Hand-over after the visit to a builder of laboratory filtration cabinets

They need a small mains-driven air compressor that runs without oil. It sits inside a bench cabinet. Most of the time it pulls a vacuum on filter flasks, through a trap, so it only sees dry air. Some cabinets use it for a light air supply instead. Oil in the air spoils their samples, which is why they are leaving their present pump.

What they ask for:

- At least 25 L/min with both ports open, and a vacuum of 75 kPa below atmosphere or better.
- 0.8 bar delivery, continuously. If the outlet is throttled, the cabinet's relief valve opens at 2 bar; the pump may see that for a short while and nothing may break.
- Eight hours a day without a pause, with up to 40 °C in the cabinet.
- 220 V, 50 Hz, single phase, at most 150 W in continuous running. It runs unattended, so a stalled pump has to switch itself off. The metalwork must be earthed.
- Space: 190 mm long, 120 mm deep, 165 mm high, with everything that we fix to the pump, but without their own mounts, fittings and silencer. Mass: 3.5 kg at most, because the shelf is thin sheet.

What it must fit:

- Four rubber mounts with M6 studs, on 112 mm along the pump by 60 mm across.
- G1/8 fittings with 14 mm sealing rings. The suction hose arrives at the front right; the silencer goes at the rear left.
- The cabinet closes the pump in and has the switch and fuse.

They plan 20,000 a year. To win the order, our works cost has to stay under 45 euros with the motor in it. The buyer will compare us with simple single-purpose pumps, so money in tooling and in different parts will count.

**Design reasoning**

**What the numbers ask for**

A four-pole motor on 50 Hz runs at about 1,400 rpm under load. I assume the cylinders fill to 78%, so 25 L/min needs 23 cm³ a turn. I take 27.6 cm³ for margin: 2 × 13.8 cm³ × 1,400 × 0.78 = 30 L/min.

For pressure I rate the pump at 1 bar, to hold 0.8 bar with something in hand. Ideal compression of the full swept flow takes 3.5 × 101 kPa × 0.645 L/s × (2^0.286 − 1) = 50 W. With reed losses and friction I allow 68 W at the shaft, an estimate still to be tested.

The worst load is the relief valve's 2 bar. On a 40 mm bore that is 0.2 MPa × 1,257 mm² = 250 N, and at a 5.5 mm throw 1.4 N m at the shaft.

**Two cylinders, one at each end of the motor**

One cylinder for 25 L/min, at the same 11 mm stroke, needs a 51.5 mm bore. At 2 bar it pushes with 420 N and asks 2.3 N m of the motor in one peak. Two smaller ones, half a turn apart, ask 1.4 N m each in turn.

Both could stand at one end of the motor. They are 54 mm square, so the outer one would be 68 mm from the nearest main bearing and bend the shaft with 17 N m. With one at each end the lever is 14 mm and the moment 3.5 N m, which is 21 MPa in a 12 mm shaft. The pump is then 172 mm long.

**A piston that rocks**

A diaphragm also runs dry. With a 5 mm stroke, two of them would need an effective diameter of 54 mm each for 25 L/min, and load each rod bearing with 460 N at 2 bar. A guided piston needs a wrist pin, a second bearing in the hottest place. I fix the piston to the rod and let both tilt. The eye is 66.7 mm below the sealing lip, so the tilt is asin(5.5/66.7) = 4.7°.

A PTFE cup, 0.8 mm thick, takes up the tilt. Its lip stands outward when free and presses on the bore. The cylinder is 6063 extrusion, honed, hard anodised and polished to Ra 0.3, because the cup runs on it dry.

**The crank without a crankshaft**

A plain C45 shaft carries two separate eccentrics of sintered steel, each with a counterweight that takes out part of the shaking. Two milled flats on opposite sides set them half a turn apart. The eccentric's bore is 10 mm and the throw 5.5 mm, so a 25 mm journal leaves 2 mm of wall at its thin side; a 20 mm journal would be cut open. Hence the 6805 rod bearing.

The rod is die-cast aluminium. With 50 K of warming its 37 mm eye grows 0.02 mm more than the steel ring, so I slit it and clamp it with an M3 screw at 0.4 N m instead of relying on a press fit. Each eccentric can shift 0.8 mm along the shaft until the cup has centred its rod.

**Getting down to the vacuum**

Air left above the piston expands again and limits the vacuum. The crown stops 0.7 mm under the valve plate. That gap is 0.9 cm³; with the port and recesses the dead volume is about 10% of the stroke. The ideal limit is 101 × 0.1/1.1 = 9 kPa absolute, or 92 kPa of vacuum before leaks.

Four identical reeds of 0.15 mm spring steel 301 cover 6 mm ports. The exhaust reeds open against a bent restraint. The intake reeds hang into the cylinder, where a stop would cost dead volume, so they have none. The shaft turns clockwise seen from the right: each crown then tips away from its opening intake reed.

Air compressed to 1 bar from 40 °C reaches 313 K × 2^0.286 = 382 K, about 110 °C, and at 2 bar about 155 °C. The cylinder O-rings and head gaskets are therefore silicone.

**One casting for two ends**

The motor's stator, winding and rotor weigh 1.5 kg, which leaves 2 kg for the rest, so the housings are aluminium. At 20,000 a year die casting suits them, but tools are dear and the cost limit is tight. One crankcase serves both ends, turned half round. Its tie-bolt lugs are tapped on one side and drilled clear on the other, so two bolts go in from each end.

The heads share a casting too, with port bosses front and rear. The right one is machined for the inlet in front, the left one for the outlet at the rear. Two tubes join the heads: inlet to inlet, exhaust to exhaust.

**Cooling and the motor**

A fan at each end blows inward, past the crank, between the spokes that hold the bearing, over the windings and out of side slots. The motor is a bought set with a 4 µF run capacitor and a thermal protector. Its air gap is 0.3 mm, so the crankcase's stator register and bearing seat are bored in one set-up.

**How the pieces are made**

- Crankcases, heads, rods, retainers, caps and valve plates are die-cast in A380, with draft, and with 0.4 mm of stock on the main machined faces. Retainers are only tumbled.
- Eccentrics are pressed and sintered, with their steps along one axis. The shaft is turned and ground.
- Reeds, keepers and restraints are stamped and tumbled. Cups are washers cut from skived tape; the lip turns up at fitting.
- Fans are moulded in PA6-GF30, guards in PA6. The blades don't overlap, so no slides are needed.
- Bearings, O-rings, screws, clips, capacitor and grommet are bought in standard sizes.

**Order of assembly**

1. Lay a shim in the right crankcase's bearing seat, seat the stator and lead the wires out through the grommet.
2. Press rotor and main bearings on the shaft and put it in. Close with the left crankcase, which has a wave washer in its bearing seat. Hang the capacitor's ear under one tie bolt, and tighten all four with both feet on a flat plate.
3. Clamp each bearing in its rod, press in the eccentric, and slide the set in from the end; the shank passes between two cheeks.
4. Seat the cylinders. Draw the cups in from above through a warm ring, screw down the retainers, then tighten the set screws through the holes in the drums' sides.
5. Add caps, valve plates with their reeds, and the heads with gaskets and tubes. Tabs and notches stop a plate from going in turned round.
6. Fit fans, guards and the earth lead.

**Check against the brief**

- 25 L/min: to be tested; 30 L/min at 78% filling.
- 75 kPa of vacuum: to be tested; the dead volume allows about 92.
- 0.8 bar continuous within 150 W: to be tested; I estimate 115 W at 1 bar.
- Supply: met, the motor is bought for 220 V, 50 Hz, single phase.
- 2 bar for a short while: to be tested. The motor is then close to stalling and takes well over 115 W. Its torque curve, which the motor works must supply, has to show that it keeps turning; if not, it needs a stronger winding.
- Eight hours at 40 °C: to be tested.
- Switching off when stalled: protector fitted, to be tested. Earth: a screw on the right crankcase, with tie bolts and head screws to carry it on to the other castings; continuity to be tested.
- Size: met, 172 × 105 × 146.5 mm against 190 × 120 × 165, over guards and capacitor; the flexible earth lead arches about 1 mm further back.
- Mass: met, 3.0 kg against 3.5.
- Mounts and ports: met, M6 on 112 × 60 mm, and G1/8 at front right and rear left, each with a flat seat for the 14 mm ring.
- No oil: met in the air's path. The cups run dry and the bearings are sealed; their grease and the shaft's rust oil are below the cups.
- 45 euros: not costed; parts, tools and assembly must be priced before we offer. The shared crankcase, head casting and reed serve it.

Weak spots that stay open:

- The intake reeds have no lift stop. How far they swing, and how hard that bends them, must be worked out before release.
- The rod's clamp torque must be kept, or the bearing's thin ring goes oval; the first clamped rods should be turned by hand.
- No dowel lines up the crankcases; the flat plate does. If the tubes then bind in the heads, one must be added.
- The tie-bolt lugs stand behind the vents, so the bolts mustn't be tightened beyond 1.5 N m. The wall's stress at that pull is still to be calculated.
- The reed seats are fine-milled, not lapped; lapping must follow if their leakage costs us the 75 kPa.
- The motor works has to confirm the winding on first samples.
- A finger can reach the fans, the cranks and the live windings through the drums' side holes. Only the cabinet guards these, so the pump must not be switched on outside it or while it is open. The buyer has yet to confirm that it opens only with a tool or cuts the power; otherwise the holes need covers.

design.py (build123d, millimetres) builds the pieces and their assembly, and ends with product, the parts list, where each made piece names the folder of its shop programs. Its other words: bodies: what moves as one, the first standing still; joins: how the copies of a body hold; joints: a tree, each at 0 in the pose drawn; flexible: thin and springy; stops: copies that meet at the end of a range; loops: pins that close a linkage; cables: drawn only; order: each copy with the way it comes from, and how far; show: about six seconds of the product at work; set: formed after fitting; along: threaded on before the wire is fixed; limbs: a latch, tab or flap that bends as part of its piece; yearly: how many are made in a year; spec: the ratings, loads, sizes and flows of such a product; tolerances: datums, sizes and fits that matter, by piece. Part 1 of 2:

FILE: design.py
"""Twin-head oil-free rocking-piston pump: 2 x 13.8 cm3 at 1,400 rpm, 30 L/min; vacuum to -88 kPa, or delivery to 1 bar."""
from functools import cache
from math import asin, cos, degrees, radians, sin, sqrt, tan

from build123d import *


# Layout. The shaft lies along x; below the cylinders, the left half is the right half turned about z.
AXIS_Z = 51
CYL_X = 54
BORE, THROW = 40, 5.5
TOP_CLEARANCE = 0.7
TURN = -1  # about +x: clockwise from the right end, so that each crown rocks away from its opening intake reed
STOCK = 0.4  # on cast faces that are machined
DRAFT, CORE_DRAFT = 1.5, 2.5
M3, M4, M5, M6 = 3, 4, 5, 6
M4_CLEAR = 4.5

# Motor
STATOR_D, STATOR_X = 90, 11
REGISTER_D, REGISTER_L = 86, 4
STATOR_BORE, AIR_GAP, STATOR_SLOTS = 48, 0.3, 16
SLOT_R, SLOT_MOUTH, TOOTH_W = (25, 37), 2, 5.5
COIL_X, COIL_R = (16.5, 33.5), (26, 38.5)
MAIN_BEARING, MAIN_X = (12, 28, 8), 36  # 6001: bore, outside, width; its inner face
ROD_BEARING = (25, 37, 7)  # 6805 with C4 clearance (0.023 to 0.041), of which journal and clamp take 0.018
SHIM_T = 1  # also the wave washer's fitted height

# Crankcase; heights from the shaft's axis
SIDE_DRAFT = 1
MOTOR_DRUM_D, CRANK_DRUM_D, STEP_X = 91.5, 84, (44.5, 48)
RIM_D, RIM_X, END_X = 86.5, 78, 81
MOTOR_ROOM_D, CRANK_ROOM_D = 85.2, 79  # at their mouths
WEB_X, SPOKE_W, WINDOW_R = (43.5, 47), 9, 37.5
HUB_D, HUB_X, HUB_HOLE, SEAT_LEAD = 35, (35.5, 47.5), 22, 0.5
SEAT_X = MAIN_X + MAIN_BEARING[2] + SHIM_T
NECK_D, NECK_BORE, NECK_FOOT = 53, 46.3, 30
DECK_Z, DECK_T = 54, 6.5
ROD_GATE_W, CHEEK_W = 19, 36  # the rod slides in between two cheeks
LUG_X, LUG_Z, LUG_HALF, LUG_R = (40.5, 49), (23, 37.2), 41.5, 4.5
TIE_Y, TIE_Z, TIE_SEAT_X, TIE_SEAT_D = 37, 32, 48, 9.525
VENT_XS, VENT_W, VENT_Z = (22, 32), 6, (14, 39.5)
KEYHOLE_X, KEYHOLE_D, KEYHOLE_W = (21, 36), 13.5, 8
ACCESS_X, ACCESS_D = 63, 14
NECK_VENT, NECK_VENT_PITCH, NECK_VENT_Z = (12, 5.5), 19, 43.5
FOOT_X, FOOT_HALF, FOOT_T = (43.5, 67.5), 40, 6.5
FOOT_RIB_T, FOOT_RIB_HALF, FOOT_WEB_HALF = 3, 22, 10
FOOT_HOLE = (56, 30)  # M6 on 112 x 60
EARTH, EARTH_X, EARTH_THREAD_L = (13.5, 46.5), 80.3, 10  # outside, on the end of a cheek
SEAT_RUN_OUT = 4.5  # of the milled seats for tie bolts and earth terminal

# Shaft, eccentric and fan
ROTOR_SEAT_D, SHAFT_D, SHAFT_END = 15, 10, 80.5
FAN_X, CLIP_D, CLIP_T = 77.8, 7, 0.9  # the fan's outer face, and the DIN 6799 clip that holds it
FLAT, FLAT_X, FLAT_RUN_OUT = 4, 60.5, 4.763
ECCENTRIC_X = CYL_X - ROD_BEARING[2] / 2
ECCENTRIC_FLOAT = 0.8  # each way along the shaft: the cup centres its rod before the set screw is tightened
JOURNAL_D = ROD_BEARING[0] + 0.005  # k5
JOURNAL_LEAD, COLLAR_D, COLLAR_L, WEIGHT_R, WEIGHT_T = 0.6, 28.4, 1.5, 25.5, 8.5
SET_SCREW_AT = ROD_BEARING[2] + COLLAR_L + WEIGHT_T / 2
SET_SCREW_L, SET_SCREW_CLEAR = 10, 5.2
FAN_D, FAN_HUB_D, FAN_WALL, FAN_GRIP = 72, 27, 2, 9
FAN_TIGHT, FINGER_D, FINGER_L, FINGER_GAP = 0.1, 13.5, 6.2, 1.5
FAN_RING_T, FAN_RING_W = 0.9, 4.5
BLADES, BLADE_ARC, BLADE_PITCH, BLADE_T, BLADE_Z = 7, 36, 20, 1.6, -5

# Fan guard; depths from the drum's end
GUARD_D, GUARD_LIP, GUARD_FLAT_R, GUARD_H, TONGUE_T = 81, 1, 27.5, 5, 1.8
GRILLE_R, GRILLE_GAP, GRILLE_BAR, GRILLE_T = 4.5, 5.8, 2, 3
PILOT_D, PILOT_T, PILOT_L, PILOT_GAP = CRANK_ROOM_D - 0.2, 1.4, 2.5, 13
HOOK_R, HOOK_T, HOOK_L, HOOK_BARB, HOOK_RAMP = 39.2, 1.3, 10.5, 1.1, 20
CATCH_D, CATCH_AT, CATCH_W = 80.8, 8, 2.5  # the groove in the drum's mouth
HOOK_AT = CATCH_AT - 0.15  # the barb's ramp bears on the groove's edge and draws the guard home
BARB_AT = HOOK_AT + HOOK_BARB * tan(radians(HOOK_RAMP))

# Cylinder stack
SQUARE, CORNER_R, SCREW_PITCH = 54, 4.5, 45
BARREL_D, SPIGOT_D, FIN_H = 48, 47, 14
FIN_AT, FIN_T, FIN_SPAN = (7, 16.5), 2.4, 51
CAP_T, PLATE_T = 5.5, 3.5
SPIGOT_L, SPIGOT_SEAT_D = CAP_T - 0.1, SPIGOT_D + 0.1
CAP_TAB, PLATE_TAB, TAB_DEEP, TAB_PLAY = (5, 1.6), (3.4, 1.2), 1.4, 0.3  # the tabs: wide, high
CAP_Z = AXIS_Z + DECK_Z + FIN_H
PLATE_Z = CAP_Z + CAP_T
HEAD_Z = PLATE_Z + PLATE_T

# Piston
CUP_T, CUP_H, CUP_BEND, CUP_FLARE = 0.8, 3.4, 1.5, 20
RETAINER_D, RETAINER_T, RETAINER_HUB_D, RETAINER_H = 38, 3.2, 16, 6
CUP_HOLE = RETAINER_HUB_D + 0.5
CUP_PLAY, BEAD_D, BEAD_W, BEAD_H = 0.1, 24, 1, 0.3  # the retainer's bead bites 0.2 into the cup
ROD_SOCKET_H = RETAINER_H - RETAINER_T - CUP_T  # its hub seats on the socket's floor, metal on metal
POCKET_D, POCKET_H = 12.5, 2.2  # clears the intake reed's keeper and screw
ROD_TOP = PLATE_Z - AXIS_Z - TOP_CLEARANCE - THROW - RETAINER_T - CUP_T
ROD_L = ROD_TOP + CUP_H  # from the eye to the cup's lip
TILT = degrees(asin(THROW / ROD_L))
EYE_D, EYE_X, EYE_LIP_D, EYE_BORE = 44, (-5, 3.5), 34.5, ROD_BEARING[1] + 0.02
CLAMP_HALF, CLAMP_END, CLAMP_Z, CLAMP_SEAT_D, CLAMP_SEAT_H, SLIT_W, M3_CLEAR = 12.5, -26, -21.5, 6.35, 2, 1, 3.4
CLAMP_SCREW_L, CLAMP_THREAD_L = 16, 19.5
DISC_D, DISC_T, ROD_THREAD_L = 38, 2.5, 12
CLAMP_TORQUE = 0.4  # N m: 700 N round the bearing, half of which is left when the eye is hot

# Valves and seals
REED_T, REED_L, REED_W, REED_ROOT, REED_TIP_D, REED_LIFT = 0.15, 14, 9.4, 7, 8, 6
RECESS_W, RECESS_H, RECESS_BACK = 9.525, 0.4, 2.5  # its walls keep reed, keeper and restraint within 1.5 deg of the port
VALVE_PORT_D, STRIP_T, REED_HOLE = 6, 0.76, 3.2
RESTRAINT_BEND, RESTRAINT_R = REED_LIFT, 2
INTAKE_PORT, EXHAUST_SCREW, EXHAUST_PORT = (0, -REED_L), (REED_L / 2, 10.5), (-REED_L / 2, 10.5)
CYL_RING, RING_GROOVE_D, RING_GROOVE_H = (41, 2), (41.6, 46.9), 1.5  # the ring is stretched 1.5% onto the inner wall, and stays there
GASKET_HALF, GASKET_DIAGONAL, GASKET_EYE = 23, 24.5, 2.7
GASKET_W, GASKET_H, GROOVE_W, GROOVE_H, GROOVE_DRAFT, LAND = 1.45, 2, 2.1, 1.6, 3, 1.3
NIB_D, NIB_PITCH, BAR_NIB_PITCH = 2.45, 12, 26

# Head and tubes; heights from the joint face
FLANGE_T, HEAD_W, HEAD_H, SCALLOP_R = 6, 48, 16, 8.5
CROWN_D, CROWN_H, CHAMBER_H = 44, 18.5, 14
PORT_Z, PORT_BOSS_D = 8.5, 15.5
PORT_D, PORT_PITCH, PORT_SINK_D, PORT_L = 9.73, 0.907, 10.2, 8  # G1/8, ISO 228
SPOT_D, SPOT_H = 16, 0.6  # square seat for a 14 mm sealing ring, clear of the tab's notch
TUBE_Y, TUBE_Z, TUBE_BOSS_D, SOCKET_D, SOCKET_L = 10.5, 8, 14, 10.5, 13
TUBE_D, TUBE_L, TUBE_BORE, TUBE_END_L = 12.7, 53, 6, 6.5  # 1 of end play takes up the stator's length
TUBE_RING, TUBE_GROOVE_D, TUBE_GROOVE_W, TUBE_GROOVE_AT = (8, 1.5), 8.1, 2, 4

BASE = (Align.CENTER, Align.CENTER, Align.MIN)
TOP = (Align.CENTER, Align.CENTER, Align.MAX)
SCREWS = [(i * SCREW_PITCH / 2, j * SCREW_PITCH / 2) for i, j in ((1, 1), (-1, 1), (-1, -1), (1, -1))]


def slope(angle):
    return tan(radians(angle))


def spun(*outline, about=Plane.XY):
    """A round body from (radius, height) corners, about the plane's normal; a third number rounds that corner."""
    with BuildPart() as body:
        with BuildSketch(Plane(about.origin, about.x_dir, -about.y_dir)) as section:
            Polygon(*[corner[:2] for corner in outline], align=None)
            for r, z, radius in (corner for corner in outline if len(corner) == 3):
                fillet(section.vertices().sort_by_distance((r, z))[0], radius)
        revolve(axis=Axis(about.origin, about.z_dir))
    return body.part


def ring(bore, d, start, end, about=Plane.XY):
    return spun((bore / 2, start), (d / 2, start), (d / 2, end), (bore / 2, end), about=about)


# ---------------------------------------------------------------- crankcase
def drafted_block(xs, zs, half):
    """A block of the crankcase: full size on the parting plane y = 0, drafted to both sides."""
    with BuildPart() as block:
        with BuildSketch(Plane.XZ), Locations((xs[0], zs[0])):
            Rectangle(xs[1] - xs[0], zs[1] - zs[0], align=Align.MIN)
        extrude(amount=half, both=True, taper=SIDE_DRAFT)
    return block.part


def ends(block):
    """The edges round a drafted block's two outer faces."""
    faces = block.faces().sort_by(Axis.Y)
    return faces[0].edges() + faces[-1].edges()


def lugs():
    """The upper two lugs for the tie bolts, as one bar across the drum."""
    with BuildPart() as part:
        add(drafted_block(LUG_X, LUG_Z, LUG_HALF))
        fillet(ends(part).filter_by(Axis.X).group_by(Axis.Z)[-1], LUG_R)
        fillet(ends(part).filter_by(Axis.X).group_by(Axis.Z)[0], 1.5)
        fillet([e for face in part.faces() if abs(face.normal_at().X) > 0.9 for e in face.edges() if abs(e.center().Y) > 1], 0.9)
    return part.part


def deck():
    with BuildPart() as part:
        add(drafted_block((CYL_X - SQUARE / 2 - 0.4, CYL_X + SQUARE / 2 + 0.4), (DECK_Z - DECK_T, DECK_Z + 2), SQUARE / 2))
        fillet(ends(part).filter_by(Axis.Z), CORNER_R)
        fillet([e for e in part.edges() if e.bounding_box().max.Z < DECK_Z and abs(e.center().Y) > 1], 1.5)
    return part.part


def foot():
    """A sole across the pump, under a hollow pedestal with a rib at each side."""
    floor = -AXIS_Z
    with BuildPart() as part:
        add(drafted_block(FOOT_X, (floor - 2, floor + FOOT_T), FOOT_HALF))
        fillet(ends(part).filter_by(Axis.Z), 4)
        fillet([e for e in part.edges() if e.bounding_box().min.Z > floor + 4 and abs(e.center().Y) > 1], 0.8)
        add(drafted_block((FOOT_X[0] + 2, FOOT_X[1] - 2), (floor + 1, -NECK_FOOT), FOOT_WEB_HALF))
        for x in (FOOT_X[0] + 1, FOOT_X[1] - 1 - FOOT_RIB_T):
            add(drafted_block((x, x + FOOT_RIB_T), (floor + 1, -NECK_FOOT), FOOT_RIB_HALF))
        split(bisect_by=Plane.XY.offset(floor))
    return part.part


@cache
def case_cores():
    """The four rooms of the crankcase: motor, crank, neck and the pocket in the foot."""
    mouth, top, seat = STATOR_X - STOCK, DECK_Z + STOCK, MAIN_BEARING[1] / 2 - STOCK
    motor = spun((0, mouth), (MOTOR_ROOM_D / 2, mouth), (MOTOR_ROOM_D / 2 - 0.7, WEB_X[0], 1), (HUB_D / 2 + 0.3, WEB_X[0], 1), (HUB_D / 2, HUB_X[0], 1),
                 (seat + 0.2, HUB_X[0]), (seat - 0.2, SEAT_X - STOCK), (0, SEAT_X - STOCK), about=Plane.YZ)
    with BuildPart() as crank:
        add(spun((0, END_X), (CRANK_ROOM_D / 2, END_X), (CRANK_ROOM_D / 2 - 0.8, WEB_X[1], 1), (HUB_D / 2, WEB_X[1]), (HUB_D / 2 - 1, HUB_X[1]),
                 (HUB_HOLE / 2 + 0.2, HUB_X[1]), (HUB_HOLE / 2, SEAT_X - STOCK), (0, SEAT_X - STOCK), about=Plane.YZ))
        with BuildSketch(Plane.YZ.offset(WEB_X[1])) as windows:
            Circle(WINDOW_R)
            Circle(HUB_D / 2 + 2, mode=Mode.SUBTRACT)
            with PolarLocations(0, 2, 45, 180):
                Rectangle(2 * WINDOW_R, SPOKE_W, mode=Mode.SUBTRACT)
            fillet(windows.vertices(), 3)
        extrude(amount=WEB_X[0] - WEB_X[1], taper=5)
    with BuildPart() as neck:
        with BuildSketch(Plane.XY.offset(top)), Locations((CYL_X, 0)):
            Circle(NECK_BORE / 2)
            Rectangle(END_X - CYL_X + 2, ROD_GATE_W, align=(Align.MIN, Align.CENTER))
        extrude(amount=NECK_FOOT - top, taper=2)
    with BuildPart() as pocket:
        with BuildSketch(Plane.XY.offset(-AXIS_Z)), Locations((FOOT_HOLE[0], 0)):
            RectangleRounded(15, 14, 2)
        extrude(amount=8.5, taper=4)
        fillet(pocket.edges().group_by(Axis.Z)[-1], 1)
    return motor, crank.part, neck.part, pocket.part


def side_openings():
    """Vents, keyhole and access hole of one side, drafted outward."""
    with BuildPart() as openings:
        with BuildSketch(Plane.XZ.offset(10)):
            with Locations([(x, side * sum(VENT_Z) / 2) for x in VENT_XS for side in (1, -1)]):
                SlotOverall(VENT_Z[1] - VENT_Z[0], VENT_W - 0.8, rotation=90)
            with Locations((CYL_X, NECK_VENT_Z)), GridLocations(NECK_VENT_PITCH, 0, 2, 1):
                SlotOverall(*NECK_VENT)
        with BuildSketch(Plane.XZ.offset(36)):
            with Locations((KEYHOLE_X[1], 0)):
                Circle(KEYHOLE_D / 2)
                RectangleRounded(KEYHOLE_X[1] - KEYHOLE_X[0], KEYHOLE_W, 1, align=(Align.MAX, Align.CENTER))
            with Locations((ACCESS_X, 0)):
                Circle(ACCESS_D / 2)
        for face in list(openings.pending_faces):
            reach = 18 if face.center().Z > VENT_Z[1] else 37 if abs(face.center().Z) > 1 else 11
            add(Solid.extrude_taper(face, (0, -reach, 0), -SIDE_DRAFT))
    return openings.part


@cache
def case_casting():
    mouth, lug_bar, openings = STATOR_X - STOCK, lugs(), side_openings()
    with BuildPart() as case:
        add(spun((0, mouth), (MOTOR_DRUM_D / 2, mouth), (MOTOR_DRUM_D / 2, STEP_X[0], 3), (CRANK_DRUM_D / 2, STEP_X[1], 3), (CRANK_DRUM_D / 2, END_X + 3), (0, END_X + 3), about=Plane.YZ))
        with Locations((CYL_X, 0, 0)):
            Cylinder(NECK_D / 2, DECK_Z - 1, align=BASE)
        fillet(case.edges().filter_by(GeomType.BSPLINE), 1.2)
        split(bisect_by=Plane.YZ.offset(END_X - 0.3), keep=Keep.BOTTOM)
        add(spun((0, RIM_X - 0.5), (CRANK_DRUM_D / 2 - 1, RIM_X - 0.5), (RIM_D / 2, RIM_X, 0.6), (RIM_D / 2, END_X), (0, END_X), about=Plane.YZ))
        add([lug_bar, lug_bar.mirror(Plane.XY)])
        add(deck())
        add(drafted_block((CYL_X, END_X - 0.2), (NECK_FOOT, DECK_Z), CHEEK_W / 2))
        add(foot())
        split(bisect_by=Plane.XY.offset(DECK_Z + STOCK), keep=Keep.BOTTOM)
        add([*case_cores(), openings, openings.mirror(Plane.XZ)], mode=Mode.SUBTRACT)
    return case.part


def make_crankcase():
    """One casting serves both ends: the lugs on -y are tapped, those on +y take the bolts' heads."""
    seat = MAIN_BEARING[1] / 2
    with BuildPart() as case:
        add(case_casting())
        split(bisect_by=Plane.YZ.offset(STATOR_X))
        split(bisect_by=Plane.XY.offset(DECK_Z), keep=Keep.BOTTOM)
        add(ring(0, REGISTER_D, STATOR_X, STATOR_X + REGISTER_L + 0.5, Plane.YZ), mode=Mode.SUBTRACT)
        add(spun((0, HUB_X[0]), (seat + SEAT_LEAD, HUB_X[0]), (seat, HUB_X[0] + SEAT_LEAD), (seat, SEAT_X), (0, SEAT_X), about=Plane.YZ), mode=Mode.SUBTRACT)
        add(ring(0, CATCH_D, END_X - CATCH_AT - CATCH_W, END_X - CATCH_AT, Plane.YZ), mode=Mode.SUBTRACT)
        for x, y, z in ((TIE_SEAT_X, TIE_Y, TIE_Z), (TIE_SEAT_X, TIE_Y, -TIE_Z), (EARTH_X, *EARTH)):
            with BuildSketch(Plane.YZ.offset(x)), Locations((y + SEAT_RUN_OUT / 2, z)):
                SlotCenterToCenter(SEAT_RUN_OUT, TIE_SEAT_D)
        extrude(amount=2, mode=Mode.SUBTRACT)
        with Locations(Plane.YZ.offset(EARTH_X)), Locations(EARTH):
            Hole(M4 / 2, EARTH_THREAD_L)
        with BuildSketch(Plane.YZ.offset(LUG_X[0] - 1)):
            with Locations((TIE_Y, TIE_Z), (TIE_Y, -TIE_Z)):
                Circle(M4_CLEAR / 2)
            with Locations((-TIE_Y, TIE_Z), (-TIE_Y, -TIE_Z)):
                Circle(M4 / 2)
        extrude(amount=10, mode=Mode.SUBTRACT)
        with Locations((CYL_X, 0, DECK_Z)):
            Hole(SPIGOT_SEAT_D / 2, SPIGOT_L + 0.4)
            with Locations(SCREWS):
                Hole(M4 / 2, DECK_T + 0.5)
        with Locations((FOOT_HOLE[0], 0, FOOT_T - AXIS_Z)), GridLocations(0, 2 * FOOT_HOLE[1], 1, 2):
            Cylinder(M6 / 2, FOOT_T, align=TOP, mode=Mode.SUBTRACT)
    return case.part


# ---------------------------------------------------------------- crank
SHAFT_STEPS = [(ROTOR_SEAT_D + 0.03, MAIN_X), (MAIN_BEARING[0] + 0.01, ECCENTRIC_X - ECCENTRIC_FLOAT), (SHAFT_D - 0.02, SHAFT_END)]  # diameter, up to x


def make_shaft():
    with BuildPart() as shaft:
        for d, x in SHAFT_STEPS:
            add(ring(0, d, -x, x, Plane.YZ))
        chamfer([e for e in shaft.edges().filter_by(GeomType.CIRCLE) for d, x in SHAFT_STEPS if abs(e.radius - d / 2) + abs(abs(e.arc_center.X) - x) < 0.01], 0.4)
        with BuildSketch(), PolarLocations(0, 2), Locations((SHAFT_END, -FLAT - FLAT_RUN_OUT)):
            SlotCenterToCenter(2 * (SHAFT_END - FLAT_X), 2 * FLAT_RUN_OUT)
        extrude(amount=SHAFT_D, both=True, mode=Mode.SUBTRACT)
        with PolarLocations(0, 2):
            add(ring(CLIP_D, 2 * SHAFT_D, FAN_X, FAN_X + CLIP_T + 0.05, Plane.YZ), mode=Mode.SUBTRACT)
    return shaft.part


def weight_outline():
    with BuildSketch() as outline:
        Circle(WEIGHT_R)
        split(bisect_by=Plane.YZ, keep=Keep.BOTTOM)
        fillet(outline.vertices().group_by(Axis.X)[-1], 3)
        with Locations((THROW, 0)):
            Circle(COLLAR_D / 2)
    return outline.sketch


def make_eccentric():
    """The journal stands off toward +x; the counterweight, with the set screw, toward -x."""
    journal, width = JOURNAL_D / 2, ROD_BEARING[2]
    with BuildPart() as eccentric:
        add(spun((0, 0), (journal - JOURNAL_LEAD, 0), (journal, JOURNAL_LEAD), (journal, width), (COLLAR_D / 2, width), (COLLAR_D / 2, width + COLLAR_L), (0, width + COLLAR_L),
                 about=Plane((THROW, 0, 0))))
        with BuildSketch(Plane.XY.offset(width + COLLAR_L)):
            add(weight_outline())
        extrude(amount=WEIGHT_T)
        Hole(SHAFT_D / 2)
        with Locations(Plane((-WEIGHT_R, 0, SET_SCREW_AT), z_dir=(-1, 0, 0))):
            CounterBoreHole(M5 / 2, SET_SCREW_CLEAR / 2, WEIGHT_R - FLAT - SET_SCREW_L - 1, WEIGHT_R)
    return eccentric.part

def make_fan(hand):
    """Its D-bore is tight at the outer face, z = 0; at the inner end a spring ring closes four fingers on the shaft and its flat.
    It blows toward -z when it turns with its hand, 1 or -1."""
    hub, sleeve, low = FAN_HUB_D / 2, FINGER_D / 2, BLADE_Z - 3
    with BuildPart() as blade:
        with BuildSketch(Plane.XY.offset(-2 * FAN_GRIP)) as plan:
            Polygon((0, 0), *[(FAN_D, side * FAN_D * slope(BLADE_ARC / 2)) for side in (-1, 1)], align=None)
            Circle(FAN_D / 2, mode=Mode.INTERSECT)
            fillet(plan.vertices().group_by(Axis.X)[-1], 3)
            Circle(hub - 1, mode=Mode.SUBTRACT)
        extrude(amount=3 * FAN_GRIP)
        with Locations((0, 0, BLADE_Z)):
            Box(2 * FAN_D, FAN_D, BLADE_T, rotation=(hand * BLADE_PITCH, 0, 0), mode=Mode.INTERSECT)
    with BuildPart() as fan:
        add(spun((0, 0), (hub - 0.15, 0, 1.5), (hub, BLADE_Z), (hub - 0.1, low), (hub - FAN_WALL + 0.2, low), (hub - FAN_WALL, -FAN_WALL, 0.6),
                 (sleeve + 0.07, -FAN_WALL, 0.6), (sleeve, -FAN_GRIP, 0.4), (0, -FAN_GRIP)))
        with PolarLocations(0, BLADES):
            add(blade.part)
        with BuildSketch():
            Circle((SHAFT_D - FAN_TIGHT) / 2)
            split(bisect_by=Plane.YZ.offset(FAN_TIGHT / 2 - FLAT))
        extrude(amount=-FAN_GRIP, taper=-0.5, mode=Mode.SUBTRACT)
        chamfer(fan.faces().filter_by(Plane.XY).sort_by(Axis.Z)[0].inner_wires()[0].edges(), 0.4)
        for turn in (45, -45):
            with BuildSketch(Plane.XY.offset(-FAN_GRIP)):
                Rectangle(FINGER_D + 2, FINGER_GAP, rotation=turn)
            extrude(amount=FINGER_L, taper=1, mode=Mode.SUBTRACT)
    return fan.part


def hook_strips():
    """Two crossed, tapered strips: the guard's hooks, and the notches over them, lie in these."""
    with BuildPart() as strips:
        for turn in (45, -45):
            with BuildSketch(Plane.XZ.rotated((0, 0, turn))):
                Polygon((4, GUARD_H), (-4, GUARD_H), (-2.5, -HOOK_L), (2.5, -HOOK_L), align=None)
            extrude(amount=GUARD_D, both=True)
    return strips.part


def guard_hollow():
    """The room under the grille, which clears the fan and the shaft's end."""
    return spun((0, 0), (HOOK_R - 2.5, 0), (GUARD_FLAT_R, GUARD_H - GRILLE_T), (0, GUARD_H - GRILLE_T))


def make_guard():
    """A pilot centres it in the drum's mouth and four hooks hold it; it is levered out at the notches. Its tongue bars the gap between the cheeks."""
    r, strips, pilot = HOOK_R - 0.1, hook_strips(), PILOT_D / 2
    with BuildPart() as hooks:
        add(spun((r - HOOK_T, 0), (r, 0), (HOOK_R, -HOOK_AT), (HOOK_R + HOOK_BARB, -BARB_AT), (HOOK_R + HOOK_BARB - 0.02, -BARB_AT - 0.4), (r - 0.1, -HOOK_L), (r - HOOK_T + 0.2, -HOOK_L)))
        add(strips, mode=Mode.INTERSECT)
    with BuildPart() as arcs:
        add(spun((pilot - PILOT_T, 0), (pilot, 0), (pilot - 0.06, -PILOT_L, 0.5), (pilot - PILOT_T + 0.1, -PILOT_L)))
        with PolarLocations(0, 2, 45, 180):
            Box(GUARD_D, PILOT_GAP, 2 * PILOT_L, mode=Mode.SUBTRACT)
    with BuildPart() as guard:
        add(spun((GRILLE_R, 0), (GUARD_D / 2, 0), (GUARD_D / 2 - 0.1, GUARD_LIP), (GUARD_FLAT_R, GUARD_H), (GRILLE_R, GUARD_H)))
        add([guard_hollow(), strips & ring(2 * r, 2 * GUARD_D, 0, GUARD_H)], mode=Mode.SUBTRACT)
        add([hooks.part, arcs.part])
        with BuildSketch() as openings:
            for n in range(4, 0, -1):
                Circle(GRILLE_R + n * (GRILLE_GAP + GRILLE_BAR))
                Circle(GRILLE_R + n * (GRILLE_GAP + GRILLE_BAR) - GRILLE_GAP, mode=Mode.SUBTRACT)
            with PolarLocations(0, 4, 0, 180):
                Rectangle(GUARD_D, GRILLE_BAR, mode=Mode.SUBTRACT)
            fillet(openings.vertices(), 0.8)
        extrude(amount=GUARD_H, mode=Mode.SUBTRACT)
        with BuildSketch():
            RectangleRounded(ROD_GATE_W - 2, DECK_Z - 1, 2, align=(Align.CENTER, Align.MIN))
            Circle(r - 2, mode=Mode.SUBTRACT)
            with Locations((0, DECK_Z - 7.5)), GridLocations(7.4, 0, 2, 1):
                RectangleRounded(5.4, 9, 1, mode=Mode.SUBTRACT)
        extrude(amount=-TONGUE_T)
    return guard.part


# ---------------------------------------------------------------- piston
@cache
def rod_casting():
    """The eye lies about x, the piston's disc on top, the clamp's lug below."""
    top = ROD_TOP + STOCK
    with BuildPart() as lug:
        for x in EYE_X:
            with BuildSketch(Plane.YZ), Locations((0, CLAMP_END)):
                RectangleRounded(2 * CLAMP_HALF, 14, 1.5, align=(Align.CENTER, Align.MIN))
            extrude(amount=x, taper=2)
    with BuildPart() as rod:
        with BuildSketch(Plane.YZ):
            Polygon((-7, 18), (7, 18), (5.2, ROD_TOP - 4), (-5.2, ROD_TOP - 4), align=None)
        extrude(amount=EYE_X[1] - 0.3, both=True, taper=2)
        for side in (1, -1):
            with BuildSketch(Plane.YZ.offset(side * EYE_X[1])) as pocket:
                Polygon((-4.3, 24), (4.3, 24), (3.5, ROD_TOP - 19), (-3.5, ROD_TOP - 19), align=None)
                fillet(pocket.vertices(), 2)
            extrude(amount=-side * 2.3, taper=8, mode=Mode.SUBTRACT)
        fillet([e for e in rod.edges() if abs(abs(e.center().X) - EYE_X[1] + 2.3) < 0.01], 0.6)
        add(spun((0, EYE_X[0]), (EYE_D / 2 - 0.2, EYE_X[0], 0.8), (EYE_D / 2, 0), (EYE_D / 2 - 0.15, EYE_X[1], 0.8), (0, EYE_X[1]), about=Plane.YZ))
        add(spun((0, top), (DISC_D / 2, top), (DISC_D / 2, ROD_TOP - DISC_T, 0.8), (11, ROD_TOP - 3.3, 3), (4.3, ROD_TOP - 6.5, 2), (4.3, ROD_TOP - 17, 3), (0, ROD_TOP - 17)))
        add(lug.part)
        add(rod_cores(), mode=Mode.SUBTRACT)
    return rod.part


def rod_cores():
    """The cored eye, and the cored socket with its lead for the drill."""
    top, bore, socket = ROD_TOP + STOCK, EYE_BORE / 2 - STOCK, RETAINER_HUB_D / 2 - STOCK
    floor, seat = top - ROD_SOCKET_H, STOCK - ROD_BEARING[2] / 2
    return [spun((0, EYE_X[0]), (EYE_LIP_D / 2, EYE_X[0]), (EYE_LIP_D / 2 + 0.1, seat), (bore - 0.2, seat), (bore + 0.2, EYE_X[1]), (0, EYE_X[1]), about=Plane.YZ),
            spun((0, top), (socket + 0.1, top), (socket - 0.1, floor), (1.55, floor), (1.25, floor - 8.5), (0, floor - 8.5))]


def make_rod():
    """The eye is slit, and a screw draws it lightly onto the bearing, to a set torque: a press fit in aluminium would let go when hot.
    The screw pulls close to the bore, so that the lugs don't tip and dent the bearing's thin ring."""
    with BuildPart() as rod:
        add(rod_casting())
        split(bisect_by=Plane.XY.offset(ROD_TOP), keep=Keep.BOTTOM)
        add(ring(0, EYE_BORE, -ROD_BEARING[2] / 2, EYE_X[1], Plane.YZ), mode=Mode.SUBTRACT)
        with Locations((0, 0, ROD_TOP)):
            CounterBoreHole(M4 / 2, RETAINER_HUB_D / 2 + 0.05, ROD_SOCKET_H, ROD_THREAD_L)
        Box(2 * DISC_D, SLIT_W, -CLAMP_END, align=TOP, mode=Mode.SUBTRACT)
        with Locations(Plane((sum(EYE_X) / 2, CLAMP_HALF, CLAMP_Z), z_dir=(0, 1, 0))):
            CounterBoreHole(M3_CLEAR / 2, CLAMP_SEAT_D / 2, CLAMP_SEAT_H, CLAMP_HALF)
            Hole(M3 / 2, CLAMP_THREAD_L)
    return rod.part


def cup_section(bend):
    """Start, end and rim of the cup's inner or outer skin, as (radius, height)."""
    centre, flare = Vector(RETAINER_D / 2 - CUP_BEND, CUP_T + CUP_BEND), radians(CUP_FLARE)
    end = centre + Vector(cos(flare), -sin(flare)) * bend
    return centre - Vector(0, bend), end, end + Vector(tan(flare), 1) * (CUP_H - end.Y)


def make_cup():
    """A flat washer, whose rim turns up as the retainer draws it through a warm ring into the bore.
    Drawn as it then springs back: the lip stands 0.35 into the bore, so that it seals when tilted and under vacuum."""
    hole = CUP_HOLE / 2
    with BuildPart() as cup:
        with BuildSketch(Plane.XZ):
            with BuildLine():
                outer, inner = cup_section(CUP_BEND + CUP_T), cup_section(CUP_BEND)
                Polyline(outer[0], (hole, 0), (hole, CUP_T), inner[0])
                Polyline(outer[1], outer[2], inner[2], inner[1])
                RadiusArc(outer[0], outer[1], -CUP_BEND - CUP_T)
                RadiusArc(inner[0], inner[1], -CUP_BEND)
            make_face()
        revolve(axis=Axis.Z)
    return cup.part


def make_retainer():
    """z = 0 is the piston's crown; the countersink takes an ISO 10642 M4 head."""
    r, hub, sink, under = RETAINER_D / 2, RETAINER_HUB_D / 2, 4.5, CUP_PLAY - RETAINER_T
    bead = [(BEAD_D / 2 + at * BEAD_W, under - high) for at, high in ((0.5, 0), (0.25, BEAD_H), (-0.25, BEAD_H), (-0.5, 0))]
    return spun((r + 0.05, 0), (r - 0.03, under, CUP_BEND), *bead, (hub, under, 0.5), (hub - 0.1, -RETAINER_H, 0.5), (M4_CLEAR / 2 - 0.05, -RETAINER_H),
                (M4_CLEAR / 2, -POCKET_H - sink + M4_CLEAR / 2), (sink, -POCKET_H), (POCKET_D / 2 - 0.25, -POCKET_H, 0.8), (POCKET_D / 2, 0))


# ---------------------------------------------------------------- cylinder
def fin_section(bore):
    """The extruded section: a barrel with four fins a side, which leave the corners to the screws."""
    with BuildSketch() as section:
        Circle(BARREL_D / 2)
        with PolarLocations(0, 2, 0, 180), Locations([(0, side * at) for at in FIN_AT for side in (1, -1)]):
            SlotOverall(FIN_SPAN, FIN_T)
        fillet([v for v in section.vertices() if abs(Vector(v).length - BARREL_D / 2) < 0.01 and 1 < min(abs(v.X), abs(v.Y))], 0.6)
        Circle(bore / 2, mode=Mode.SUBTRACT)
    return section.sketch


def make_cylinder():
    """Alike at both ends; the fins carry the pull of the head screws."""
    with BuildPart() as cylinder:
        with BuildSketch():
            add(fin_section(BORE))
        extrude(amount=FIN_H)
        add(ring(BORE, SPIGOT_D, -SPIGOT_L, FIN_H + SPIGOT_L))
        rims = cylinder.edges().group_by(Axis.Z)
        chamfer(rims[0] + rims[-1], 0.35)
    return cylinder.part


def square_slab(start, end, taper):
    """The outline that cap, valve plate and head share, full size at the start."""
    with BuildPart() as slab:
        with BuildSketch(Plane.XY.offset(start)):
            RectangleRounded(SQUARE, SQUARE, CORNER_R)
        extrude(amount=end - start, taper=taper)
    return slab.part


def tab(size, z, play=0):
    """The tab on a front edge; with play, the notch that takes it."""
    width, high = size
    with BuildPart() as key, Locations((0, TAB_DEEP + play - SQUARE / 2, z - 1)):
        Box(width + 2 * play, TAB_DEEP + (1 if play else -0.15), high + play + 1, align=(Align.CENTER, Align.MAX, Align.MIN))
    return key.part


def cored_screw_holes(start, end):
    """Clearance holes for the head screws, narrowest at the start."""
    with BuildPart() as pins, Locations(SCREWS):
        add(spun((0, start), (M4_CLEAR / 2, start), (M4_CLEAR / 2 + abs(end - start) * slope(CORE_DRAFT), end), (0, end)))
    return pins.part


@cache
def cap_casting():
    bore = SPIGOT_SEAT_D / 2 - STOCK
    with BuildPart() as cap:
        add(square_slab(CAP_T + STOCK, -STOCK, 3))
        fillet(cap.edges().group_by(Axis.Z)[0], 1.4)
        add(tab(CAP_TAB, CAP_T))
        add(spun((0, CAP_T + STOCK), (bore - 0.2, CAP_T + STOCK), (bore + 0.2, -STOCK), (0, -STOCK)), mode=Mode.SUBTRACT)
        add(cored_screw_holes(CAP_T + STOCK, -STOCK), mode=Mode.SUBTRACT)
    return cap.part


def make_cap():
    with BuildPart() as cap:
        add(cap_casting())
        split(bisect_by=Plane.XY)
        split(bisect_by=Plane.XY.offset(CAP_T), keep=Keep.BOTTOM)
        add(tab(CAP_TAB, CAP_T))
        Hole(SPIGOT_SEAT_D / 2)
    return cap.part


# ---------------------------------------------------------------- valves
INTAKE_SEAT = Pos(0, 0, RECESS_H) * Rot(0, 0, -90) * Rot(180, 0, 0)  # a reed's place on the plate
EXHAUST_SEAT = Pos(*EXHAUST_SCREW, PLATE_T - RECESS_H) * Rot(0, 0, 180)


@cache
def plate_casting():
    with BuildPart() as plate:
        add(square_slab(-STOCK, PLATE_T + STOCK, DRAFT))
        add(tab(PLATE_TAB, PLATE_T))
        add([tab(CAP_TAB, 0, TAB_PLAY), cored_screw_holes(-STOCK, PLATE_T + STOCK)], mode=Mode.SUBTRACT)
    return plate.part


def make_valve_plate():
    """Inlet chamber over its front half, exhaust chamber over its rear half."""
    with BuildPart() as plate:
        add(plate_casting())
        split(bisect_by=Plane.XY)
        split(bisect_by=Plane.XY.offset(PLATE_T), keep=Keep.BOTTOM)
        add(tab(PLATE_TAB, PLATE_T))
        add(ring(*RING_GROOVE_D, 0, RING_GROOVE_H), mode=Mode.SUBTRACT)
        with BuildSketch(Plane(INTAKE_SEAT), Plane(EXHAUST_SEAT)), Locations(((REED_L - RECESS_BACK) / 2, 0)):
            SlotCenterToCenter(REED_L + RECESS_BACK, RECESS_W)
        extrude(amount=RECESS_H, mode=Mode.SUBTRACT)
        with Locations(INTAKE_PORT, EXHAUST_PORT):
            Hole(VALVE_PORT_D / 2)
        with Locations((0, 0), EXHAUST_SCREW):
            Hole(M3 / 2)
    return plate.part


def make_reed():
    """A plain tongue that tapers from its clamp, with no notch: 410 MPa at full lift."""
    root, half, tip = REED_ROOT / 2, REED_W / 2, REED_TIP_D / 2
    with BuildPart() as reed:
        with BuildSketch() as outline:
            with BuildLine():
                sides = Polyline((REED_L + 0.25, tip), (root, half), (-root, half), (-root, -half), (root, -half), (REED_L + 0.25, -tip))
                TangentArc(sides @ 1, sides @ 0, tangent=sides % 1)
            make_face()
            fillet(outline.vertices().group_by(Axis.X)[0], 1)
            Circle(REED_HOLE / 2, mode=Mode.SUBTRACT)
        extrude(amount=REED_T)
    return reed.part


def make_keeper():
    with BuildPart() as keeper:
        with BuildSketch():
            RectangleRounded(REED_ROOT, REED_W, 1)
            Circle(REED_HOLE / 2, mode=Mode.SUBTRACT)
        extrude(amount=STRIP_T)
    return keeper.part


def make_restraint():
    """Clamps the exhaust reed's root; its arm rises and limits the lift."""
    root = REED_ROOT / 2
    with BuildPart() as restraint:
        with BuildSketch():
            Rectangle(REED_ROOT, REED_W)
            Circle(REED_HOLE / 2, mode=Mode.SUBTRACT)
        extrude(amount=STRIP_T)
        revolve(restraint.faces().sort_by(Axis.X)[-1], Axis((root, 0, STRIP_T + RESTRAINT_R), (0, -1, 0)), RESTRAINT_BEND)
        extrude(restraint.faces().sort_by(Axis.X)[-1], REED_L - 1)
        corners = restraint.edges().filter_by(lambda e: abs(e.length - STRIP_T) < 0.001).sort_by(Axis.X)
        fillet(corners[:2] + corners[-2:], 1)
    return restraint.part


# ---------------------------------------------------------------- head
def chambers(margin):
    """The two chambers, which the gasket's centre line encloses, less a margin."""
    with BuildSketch() as rooms:
        add(gasket_loop(-margin))
        Rectangle(SQUARE, 2 * margin, mode=Mode.SUBTRACT)
        Circle(GASKET_EYE + margin, mode=Mode.SUBTRACT)
        fillet([v for v in rooms.vertices() if abs(v.Y) < 2 * margin], 1.2)
    return rooms.sketch


def gasket_loop(margin):
    with BuildSketch() as loop:
        Rectangle(2 * (GASKET_HALF + margin), 2 * (GASKET_HALF + margin))
        Rectangle(2 * (GASKET_DIAGONAL + margin), 2 * (GASKET_DIAGONAL + margin), rotation=45, mode=Mode.INTERSECT)
        fillet(loop.vertices(), 5 + margin)
    return loop.sketch


def make_gasket():  # drawn free
    """A loop with a dividing bar; its eye seals the intake reed's screw, and its nibs grip the head's groove."""
    with BuildPart() as gasket:
        with BuildSketch():
            add(gasket_loop(GASKET_W / 2))
            add(chambers(GASKET_W / 2), mode=Mode.SUBTRACT)
            Circle(GASKET_EYE - GASKET_W / 2, mode=Mode.SUBTRACT)
        extrude(amount=GASKET_H)
        with BuildSketch(Plane.XY.offset(GASKET_H / 2)):
            with PolarLocations(GASKET_HALF, 4), GridLocations(0, NIB_PITCH, 1, 2):
                Circle(NIB_D / 2)
            with Locations(*PolarLocations(GASKET_DIAGONAL, 4, 45), *GridLocations(BAR_NIB_PITCH, 0, 2, 1)):
                Circle(NIB_D / 2)
        extrude(amount=GASKET_H / 2)
    return gasket.part


def gasket_groove():
    """GROOVE_W wide at its floor, and drafted toward the joint face."""
    deep = GROOVE_H + STOCK
    with BuildPart() as groove:
        with BuildSketch(Plane.XY.offset(-STOCK)):
            add(gasket_loop(GROOVE_W / 2 + deep * slope(GROOVE_DRAFT)))
        extrude(amount=deep, taper=GROOVE_DRAFT)
        with BuildSketch(Plane.XY.offset(GROOVE_H)):
            add(chambers(GROOVE_W / 2))
        extrude(amount=-deep, taper=GROOVE_DRAFT, mode=Mode.SUBTRACT)
    return groove.part


def boss_bar(d, z, turn):
    """Two opposite bosses, which run down to the flange so that they leave the die."""
    with BuildPart() as bar:
        with BuildSketch(Plane.XZ.rotated((0, 0, turn))):
            with BuildLine():
                arch = CenterArc((0, z), d / 2, CORE_DRAFT, 180 - 2 * CORE_DRAFT)
                foot = d / 2 / cos(radians(CORE_DRAFT)) + (z - 2) * slope(CORE_DRAFT)
                Polyline(arch @ 1, (-foot, 2), (foot, 2), arch @ 0)
            make_face()
        extrude(amount=SQUARE, both=True)
        add(square_slab(-STOCK, CROWN_H, DRAFT), mode=Mode.INTERSECT)
        fillet([e for e in bar.edges() if e.length < SQUARE / 2 and e.center().Z > 3], 0.7)
    return bar.part


@cache
def head_core():
    with BuildPart() as core:
        with BuildSketch(Plane.XY.offset(-STOCK)):
            add(chambers(GROOVE_W / 2 + LAND))
        extrude(amount=CHAMBER_H + STOCK, taper=2)
        fillet(core.edges().group_by(Axis.Z)[-1], 0.6)
        add(gasket_groove())
        eye = GASKET_EYE - GROOVE_W / 2
        add(spun((0, GROOVE_H), (eye, GROOVE_H), (eye - 0.4, 9), (0, 9)))
    return core.part


@cache
def head_casting():
    with BuildPart() as head:
        with BuildSketch(Plane.XY.offset(FLANGE_T)) as plan:
            Rectangle(HEAD_W, HEAD_W)
            with GridLocations(HEAD_W, HEAD_W, 2, 2):
                Circle(SCALLOP_R, mode=Mode.SUBTRACT)
            fillet(plan.vertices(), 2)
        extrude(amount=HEAD_H - FLANGE_T, taper=DRAFT)
        fillet(head.edges().group_by(Axis.Z)[-1], 1)
        add(spun((0, HEAD_H), (CROWN_D / 2, HEAD_H), (CROWN_D / 2 - 2, CROWN_H, 2), (0, CROWN_H)))
        add(square_slab(-STOCK, FLANGE_T, DRAFT))
        add(boss_bar(PORT_BOSS_D, PORT_Z, 0))
        with GridLocations(0, 2 * TUBE_Y, 1, 2):
            add(boss_bar(TUBE_BOSS_D, TUBE_Z, 90))
        add([head_core(), cored_screw_holes(FLANGE_T, -STOCK), tab(PLATE_TAB, 0, TAB_PLAY)], mode=Mode.SUBTRACT)
    return head.part


def make_head(side):
    """One casting, with one notch, so that a valve plate goes in only with its tab forward.
    The right head (side 1) has its port in front and its sockets on -x; the left one (-1) at the rear and on +x."""
    with BuildPart() as head:
        add(head_casting())
        split(bisect_by=Plane.XY)
        with Locations(Plane((0, side * (SPOT_H - SQUARE / 2), PORT_Z), z_dir=(0, -side, 0))):
            Cylinder(SPOT_D / 2, SPOT_H, align=BASE, mode=Mode.SUBTRACT)
            CounterSinkHole(PORT_D / 2, PORT_SINK_D / 2, PORT_L, 90)
        with Locations([Plane((-side * SQUARE / 2, y, TUBE_Z), z_dir=(-side, 0, 0)) for y in (TUBE_Y, -TUBE_Y)]):
            CounterSinkHole(SOCKET_D / 2, SOCKET_D / 2 + 0.7, SOCKET_L, 90)
    return head.part


def tube_outline():
    """One end of the tube, from its middle outward, as (radius, x)."""
    body, plug, root = TUBE_D / 2, SOCKET_D / 2 - 0.05, TUBE_GROOVE_D / 2
    shoulder, groove = TUBE_L / 2, TUBE_L / 2 + TUBE_GROOVE_AT
    return [(body, shoulder), (plug, shoulder), (plug, groove - TUBE_GROOVE_W / 2), (root, groove - TUBE_GROOVE_W / 2), (root, groove + TUBE_GROOVE_W / 2),
            (plug, groove + TUBE_GROOVE_W / 2), (plug, shoulder + TUBE_END_L - 0.4), (plug - 0.4, shoulder + TUBE_END_L), (TUBE_BORE / 2, shoulder + TUBE_END_L)]


def make_tube():
    return spun(*tube_outline(), *[(r, -x) for r, x in reversed(tube_outline())], about=Plane.YZ)


# ---------------------------------------------------------------- bought parts
def stator_slots(start, end):
    """They widen outward, between parallel teeth."""
    side = [(r, r * slope(180 / STATOR_SLOTS) - TOOTH_W / 2) for r in SLOT_R]
    with BuildSketch() as slot:
        Polygon(*[(r, -half) for r, half in side], *reversed(side), align=None)
        fillet(slot.vertices(), 1.5)
    with BuildPart() as slots:
        with BuildSketch(Plane.YZ.offset(start)), PolarLocations(0, STATOR_SLOTS):
            add(slot.sketch)
        extrude(amount=end - start)
    return slots.part

def end_turns(side, skin=0):
    (r0, r1), (x0, x1) = (COIL_R[0] - skin, COIL_R[1] + skin), (side * (COIL_X[0] - skin), side * (COIL_X[1] + skin))
    return spun((r0, x0, 3 + skin), (r1, x0, 3 + skin), (r1, x1, 5 + skin), (r0, x1, 5 + skin), about=Plane.YZ)


def make_stator():
    """A stack of insulated 0.5 mm laminations; the coils go in from the bore, through the slots' mouths."""
    half = STATOR_X + REGISTER_L
    with BuildPart() as stator:
        add(ring(STATOR_BORE, REGISTER_D - 0.03, -half, half, Plane.YZ))
        chamfer(stator.edges().filter_by(GeomType.CIRCLE).group_by(SortBy.RADIUS)[-1], 0.5)
        add(ring(STATOR_BORE, STATOR_D, -STATOR_X, STATOR_X, Plane.YZ))
        add(stator_slots(-half, half), mode=Mode.SUBTRACT)
        with BuildSketch(Plane.YZ), PolarLocations(SLOT_R[0], STATOR_SLOTS):
            Rectangle(3, SLOT_MOUTH)
        extrude(amount=half, both=True, mode=Mode.SUBTRACT)
        with BuildSketch(Plane.YZ), PolarLocations(STATOR_D / 2, 4, 5):
            Circle(0.5)  # seams that hold the laminations together
        extrude(amount=STATOR_X, both=True, mode=Mode.SUBTRACT)
    return stator.part


def make_winding():
    """Main and auxiliary winding, each four coils of 430 turns of 0.3 mm wire, in lined and wedged slots."""
    with BuildPart() as winding:
        add([stator_slots(-COIL_X[0] - 3, COIL_X[0] + 3), end_turns(1), end_turns(-1)])
    return winding.part


def make_lacing():
    """Cord round the end turns: a loop between each two slots, and a run that links them."""
    with BuildPart() as lacing:
        with BuildSketch(Plane.YZ), PolarLocations(sum(COIL_R) / 2, STATOR_SLOTS, 180 / STATOR_SLOTS):
            Rectangle(20, 2)
        extrude(amount=MAIN_X)
        add(ring(2 * COIL_R[1] - 2, STATOR_D, 26, 27.5, Plane.YZ))
        add(end_turns(1, 0.7), mode=Mode.INTERSECT)
        add(end_turns(1), mode=Mode.SUBTRACT)
    return lacing.part


def make_rotor():
    half, d = STATOR_X + REGISTER_L, STATOR_BORE - 2 * AIR_GAP
    with BuildPart() as rotor:
        add([ring(ROTOR_SEAT_D, d, -half, half, Plane.YZ), ring(30, d - 1.5, -half - 5, half + 5, Plane.YZ)])
    return rotor.part


def make_races(size, split_d):
    """A ball bearing's inner and outer ring."""
    bore, d, width = size
    race = lambda r: [(r, 0), (r, width / 2 - 1.5), (r - 0.8, width / 2), (r, width / 2 + 1.5), (r, width)]
    return spun((bore / 2, width), (bore / 2, 0), *race(split_d / 2)), spun((d / 2, width, 0.3), (d / 2, 0, 0.3), *race(split_d / 2 + 0.1))


def make_oring(bore, cord):
    with BuildPart() as oring:
        Torus((bore + cord) / 2, cord / 2)
    return oring.part


def make_screw(d, length, head, key=0):
    """head: its (radius, height) corners. key: the hexagon socket across flats, else a cross recess."""
    top = head[-1][1]
    with BuildPart() as screw:
        add(spun((0, -length), (0.39 * d, -length), (d / 2, 0.11 * d - length), *head, (0, top)))
        with BuildSketch(Plane.XY.offset(top)):
            if key:
                RegularPolygon(key / 2, 6, major_radius=False)
            else:
                Rectangle(d, d / 4)
                Rectangle(d / 4, d)
        extrude(amount=-0.4 * d, mode=Mode.SUBTRACT)
    return screw.part


def make_clip():
    with BuildPart() as clip:
        add(ring(CLIP_D, 2 * CLIP_D, 0, CLIP_T))
        Box(CLIP_D, 0.85 * CLIP_D, 4, align=(Align.MAX, Align.CENTER, Align.CENTER), mode=Mode.SUBTRACT)
    return clip.part


def make_fan_ring():
    with BuildPart() as spring:
        add(ring(FINGER_D, FINGER_D + 2 * FAN_RING_T, 0, FAN_RING_W))
        Box(FINGER_D, 1, 2 * FAN_RING_W, align=(Align.MIN, Align.CENTER, Align.CENTER), mode=Mode.SUBTRACT)
    return spring.part


def make_terminal():
    with BuildPart() as terminal:
        with BuildSketch():
            Circle(4)
            Rectangle(12, 3.5, align=(Align.MIN, Align.CENTER))
            Circle(2.15, mode=Mode.SUBTRACT)
        extrude(amount=0.8)
        add(ring(0, 3.5, 6, 12, Plane((0, 0, 1.75), z_dir=(1, 0, 0))))
    return terminal.part


def make_capacitor():
    """A box with a steel ear; the ear's hole is on the z axis."""
    with BuildPart() as capacitor:
        with BuildSketch(Plane.XY.offset(0.8)), Locations((14.5, 0)):
            RectangleRounded(15, 28, 1.5)
        extrude(amount=-38)
        with BuildSketch():
            SlotCenterPoint((5, 0), (0, 0), 8)
            Circle(M4_CLEAR / 2, mode=Mode.SUBTRACT)
        extrude(amount=0.8)
    return capacitor.part


def make_grommet():
    """Its two halves close on the four leads outside the case, and kink them; then its barbs snap behind the wall, above and below. Drawn as one, with a straight bore"""
    bore, neck, barb, flange = 2, KEYHOLE_D / 2, KEYHOLE_D / 2 + 0.8, KEYHOLE_D / 2 + 2
    with BuildPart() as grommet:
        add(spun((bore, -3.5), (neck - 0.3, -3.5), (barb, -2.4), (barb, -2.2), (bore, -2.2)))
        Box(KEYHOLE_W, 2 * barb, 2 * barb, mode=Mode.INTERSECT)
        add(spun((bore, -2.2), (neck, -2.2), (neck, 2.2), (flange, 2.2), (flange, 4, 0.5), (bore, 4)))
        with Locations((0, 0, 2.2)):
            Box(2 * barb, 1.6, 2 * barb, align=TOP, mode=Mode.SUBTRACT)
    return grommet.part


def make_plug():
    with BuildPart() as plug:
        Box(20, 14, 6, align=BASE)
        with BuildSketch(Plane.YZ.offset(-10)), Locations((0, 3)), GridLocations(4.2, 0, 3, 1):
            Rectangle(3, 3)
        extrude(amount=8, mode=Mode.SUBTRACT)
    return plug.part


# ---------------------------------------------------------------- places
SIDES = [Pos(0, 0, AXIS_Z), Pos(0, 0, AXIS_Z) * Rot(0, 0, 180)]  # right, left
HEADS = [Pos(CYL_X, 0, 0), Pos(-CYL_X, 0, 0)]
INTAKES = [at * Pos(0, 0, PLATE_Z) * INTAKE_SEAT for at in HEADS]
EXHAUSTS = [at * Pos(0, 0, PLATE_Z) * EXHAUST_SEAT for at in HEADS]
WASHER_T, TIE_L = 0.9, 98
GROMMET = (KEYHOLE_X[1], MOTOR_DRUM_D / 2 - 2.2, AXIS_Z)
PLUG = (-20, 48, 0)


def on_x(x, y=0, z=0):
    """A place whose z axis points along +x, and whose x axis along +y."""
    return Plane.YZ.location * Pos(y, z, x)


TERMINAL = SIDES[0] * on_x(EARTH_X, *EARTH) * Rot(0, 0, -15)


if __name__ == "__main__":
    case, eccentric, rod, cup, retainer = make_crankcase(), make_eccentric(), make_rod(), make_cup(), make_retainer()
    cylinder, cap, plate, gasket, tube = make_cylinder(), make_cap(), make_valve_plate(), make_gasket(), make_tube()
    reed, keeper, restraint, lacing, clip = make_reed(), make_keeper(), make_restraint(), make_lacing(), make_clip()
    guard, fan_ring = make_guard(), make_fan_ring()
    main_inner, main_outer = make_races(MAIN_BEARING, 17.1)
    rod_inner, rod_outer = make_races(ROD_BEARING, 28.8)
    cylinder_ring, tube_ring, washer = make_oring(RING_GROOVE_D[0], CYL_RING[1]), make_oring(*TUBE_RING), ring(4.1, 7.6, 0, WASHER_T)
    pan = [(2, 0), (4, 0), (4, 1.8, 1), (2.4, 3.1)]
    tie_bolt, earth_screw = make_screw(M4, TIE_L, pan), make_screw(M4, 8, pan)
    head_screw = make_screw(M4, 35, [(2, 0), (3.5, 0), (3.5, 3.6), (3.15, 4)], 3)
    clamp_screw = make_screw(M3, CLAMP_SCREW_L, [(1.5, 0), (2.75, 0), (2.75, 2.7), (2.5, 3)], 2.5)
    reed_screw = make_screw(M3, 4, [(1.5, 0), (2.85, 0), (2.85, 0.7, 0.6), (1.3, 1.65)], 2)
    retainer_screw = make_screw(M4, 12, [(2, -2.48), (4.48, 0)], 2.5)
    set_screw = make_screw(M5, SET_SCREW_L, [(2.5, 0)], 2.5)

    pistons = [side * Pos(CYL_X, THROW, 0) * Rot(TILT, 0, 0) for side in SIDES]
    ties = [side * on_x(TIE_SEAT_X, TIE_Y, z) for side in SIDES for z in (TIE_Z, -TIE_Z)]
    ear = ties[1]
    ties[1] = ear * Pos(0, 0, 0.8)
    tubes = [Pos(0, y, HEAD_Z + TUBE_Z) for y in (-TUBE_Y, TUBE_Y)]

    assembly = Compound(children=[
        *[side * case for side in SIDES],  # Crankcase
        SIDES[0] * make_stator(),  # Stator-1
        SIDES[0] * make_winding(),  # Winding-1
        *[side * lacing for side in SIDES],  # Lacing
        SIDES[0] * make_rotor(),  # Rotor-1
        SIDES[0] * make_shaft(),  # Shaft-1
        *[side * on_x(MAIN_X) * main_inner for side in SIDES],  # Main bearing inner
        *[side * on_x(MAIN_X) * main_outer for side in SIDES],  # Main bearing outer
        SIDES[0] * on_x(SEAT_X - SHIM_T) * ring(20, 27.9, 0, SHIM_T),  # Shim-1
        SIDES[1] * on_x(SEAT_X - SHIM_T) * ring(22.5, 27.5, 0, SHIM_T),  # Wave washer-1
        *[at * washer for at in ties],  # Spring washer
        *[at * Pos(0, 0, WASHER_T) * tie_bolt for at in ties],  # Tie bolt
        *[side * on_x(ECCENTRIC_X) * eccentric for side in SIDES],  # Eccentric
        *[side * Pos(ECCENTRIC_X + SET_SCREW_AT, -FLAT - SET_SCREW_L, 0) * Rot(90, 0, 0) * set_screw for side in SIDES],  # Set screw
        *[side * on_x(ECCENTRIC_X, THROW) * rod_inner for side in SIDES],  # Rod bearing inner
        *[side * on_x(ECCENTRIC_X, THROW) * rod_outer for side in SIDES],  # Rod bearing outer
        *[at * rod for at in pistons],  # Piston rod
        *[at * Pos(sum(EYE_X) / 2, CLAMP_HALF - CLAMP_SEAT_H, CLAMP_Z) * Rot(-90, 0, 0) * clamp_screw for at in pistons],  # Clamp screw
        *[at * Pos(0, 0, ROD_TOP) * cup for at in pistons],  # Cup
        *[at * Pos(0, 0, ROD_TOP + CUP_T + RETAINER_T) * retainer for at in pistons],  # Retainer
        *[at * Pos(0, 0, ROD_TOP + CUP_T + RETAINER_T - POCKET_H) * retainer_screw for at in pistons],  # Retainer screw
        SIDES[0] * on_x(FAN_X) * make_fan(TURN),  # Right fan-1
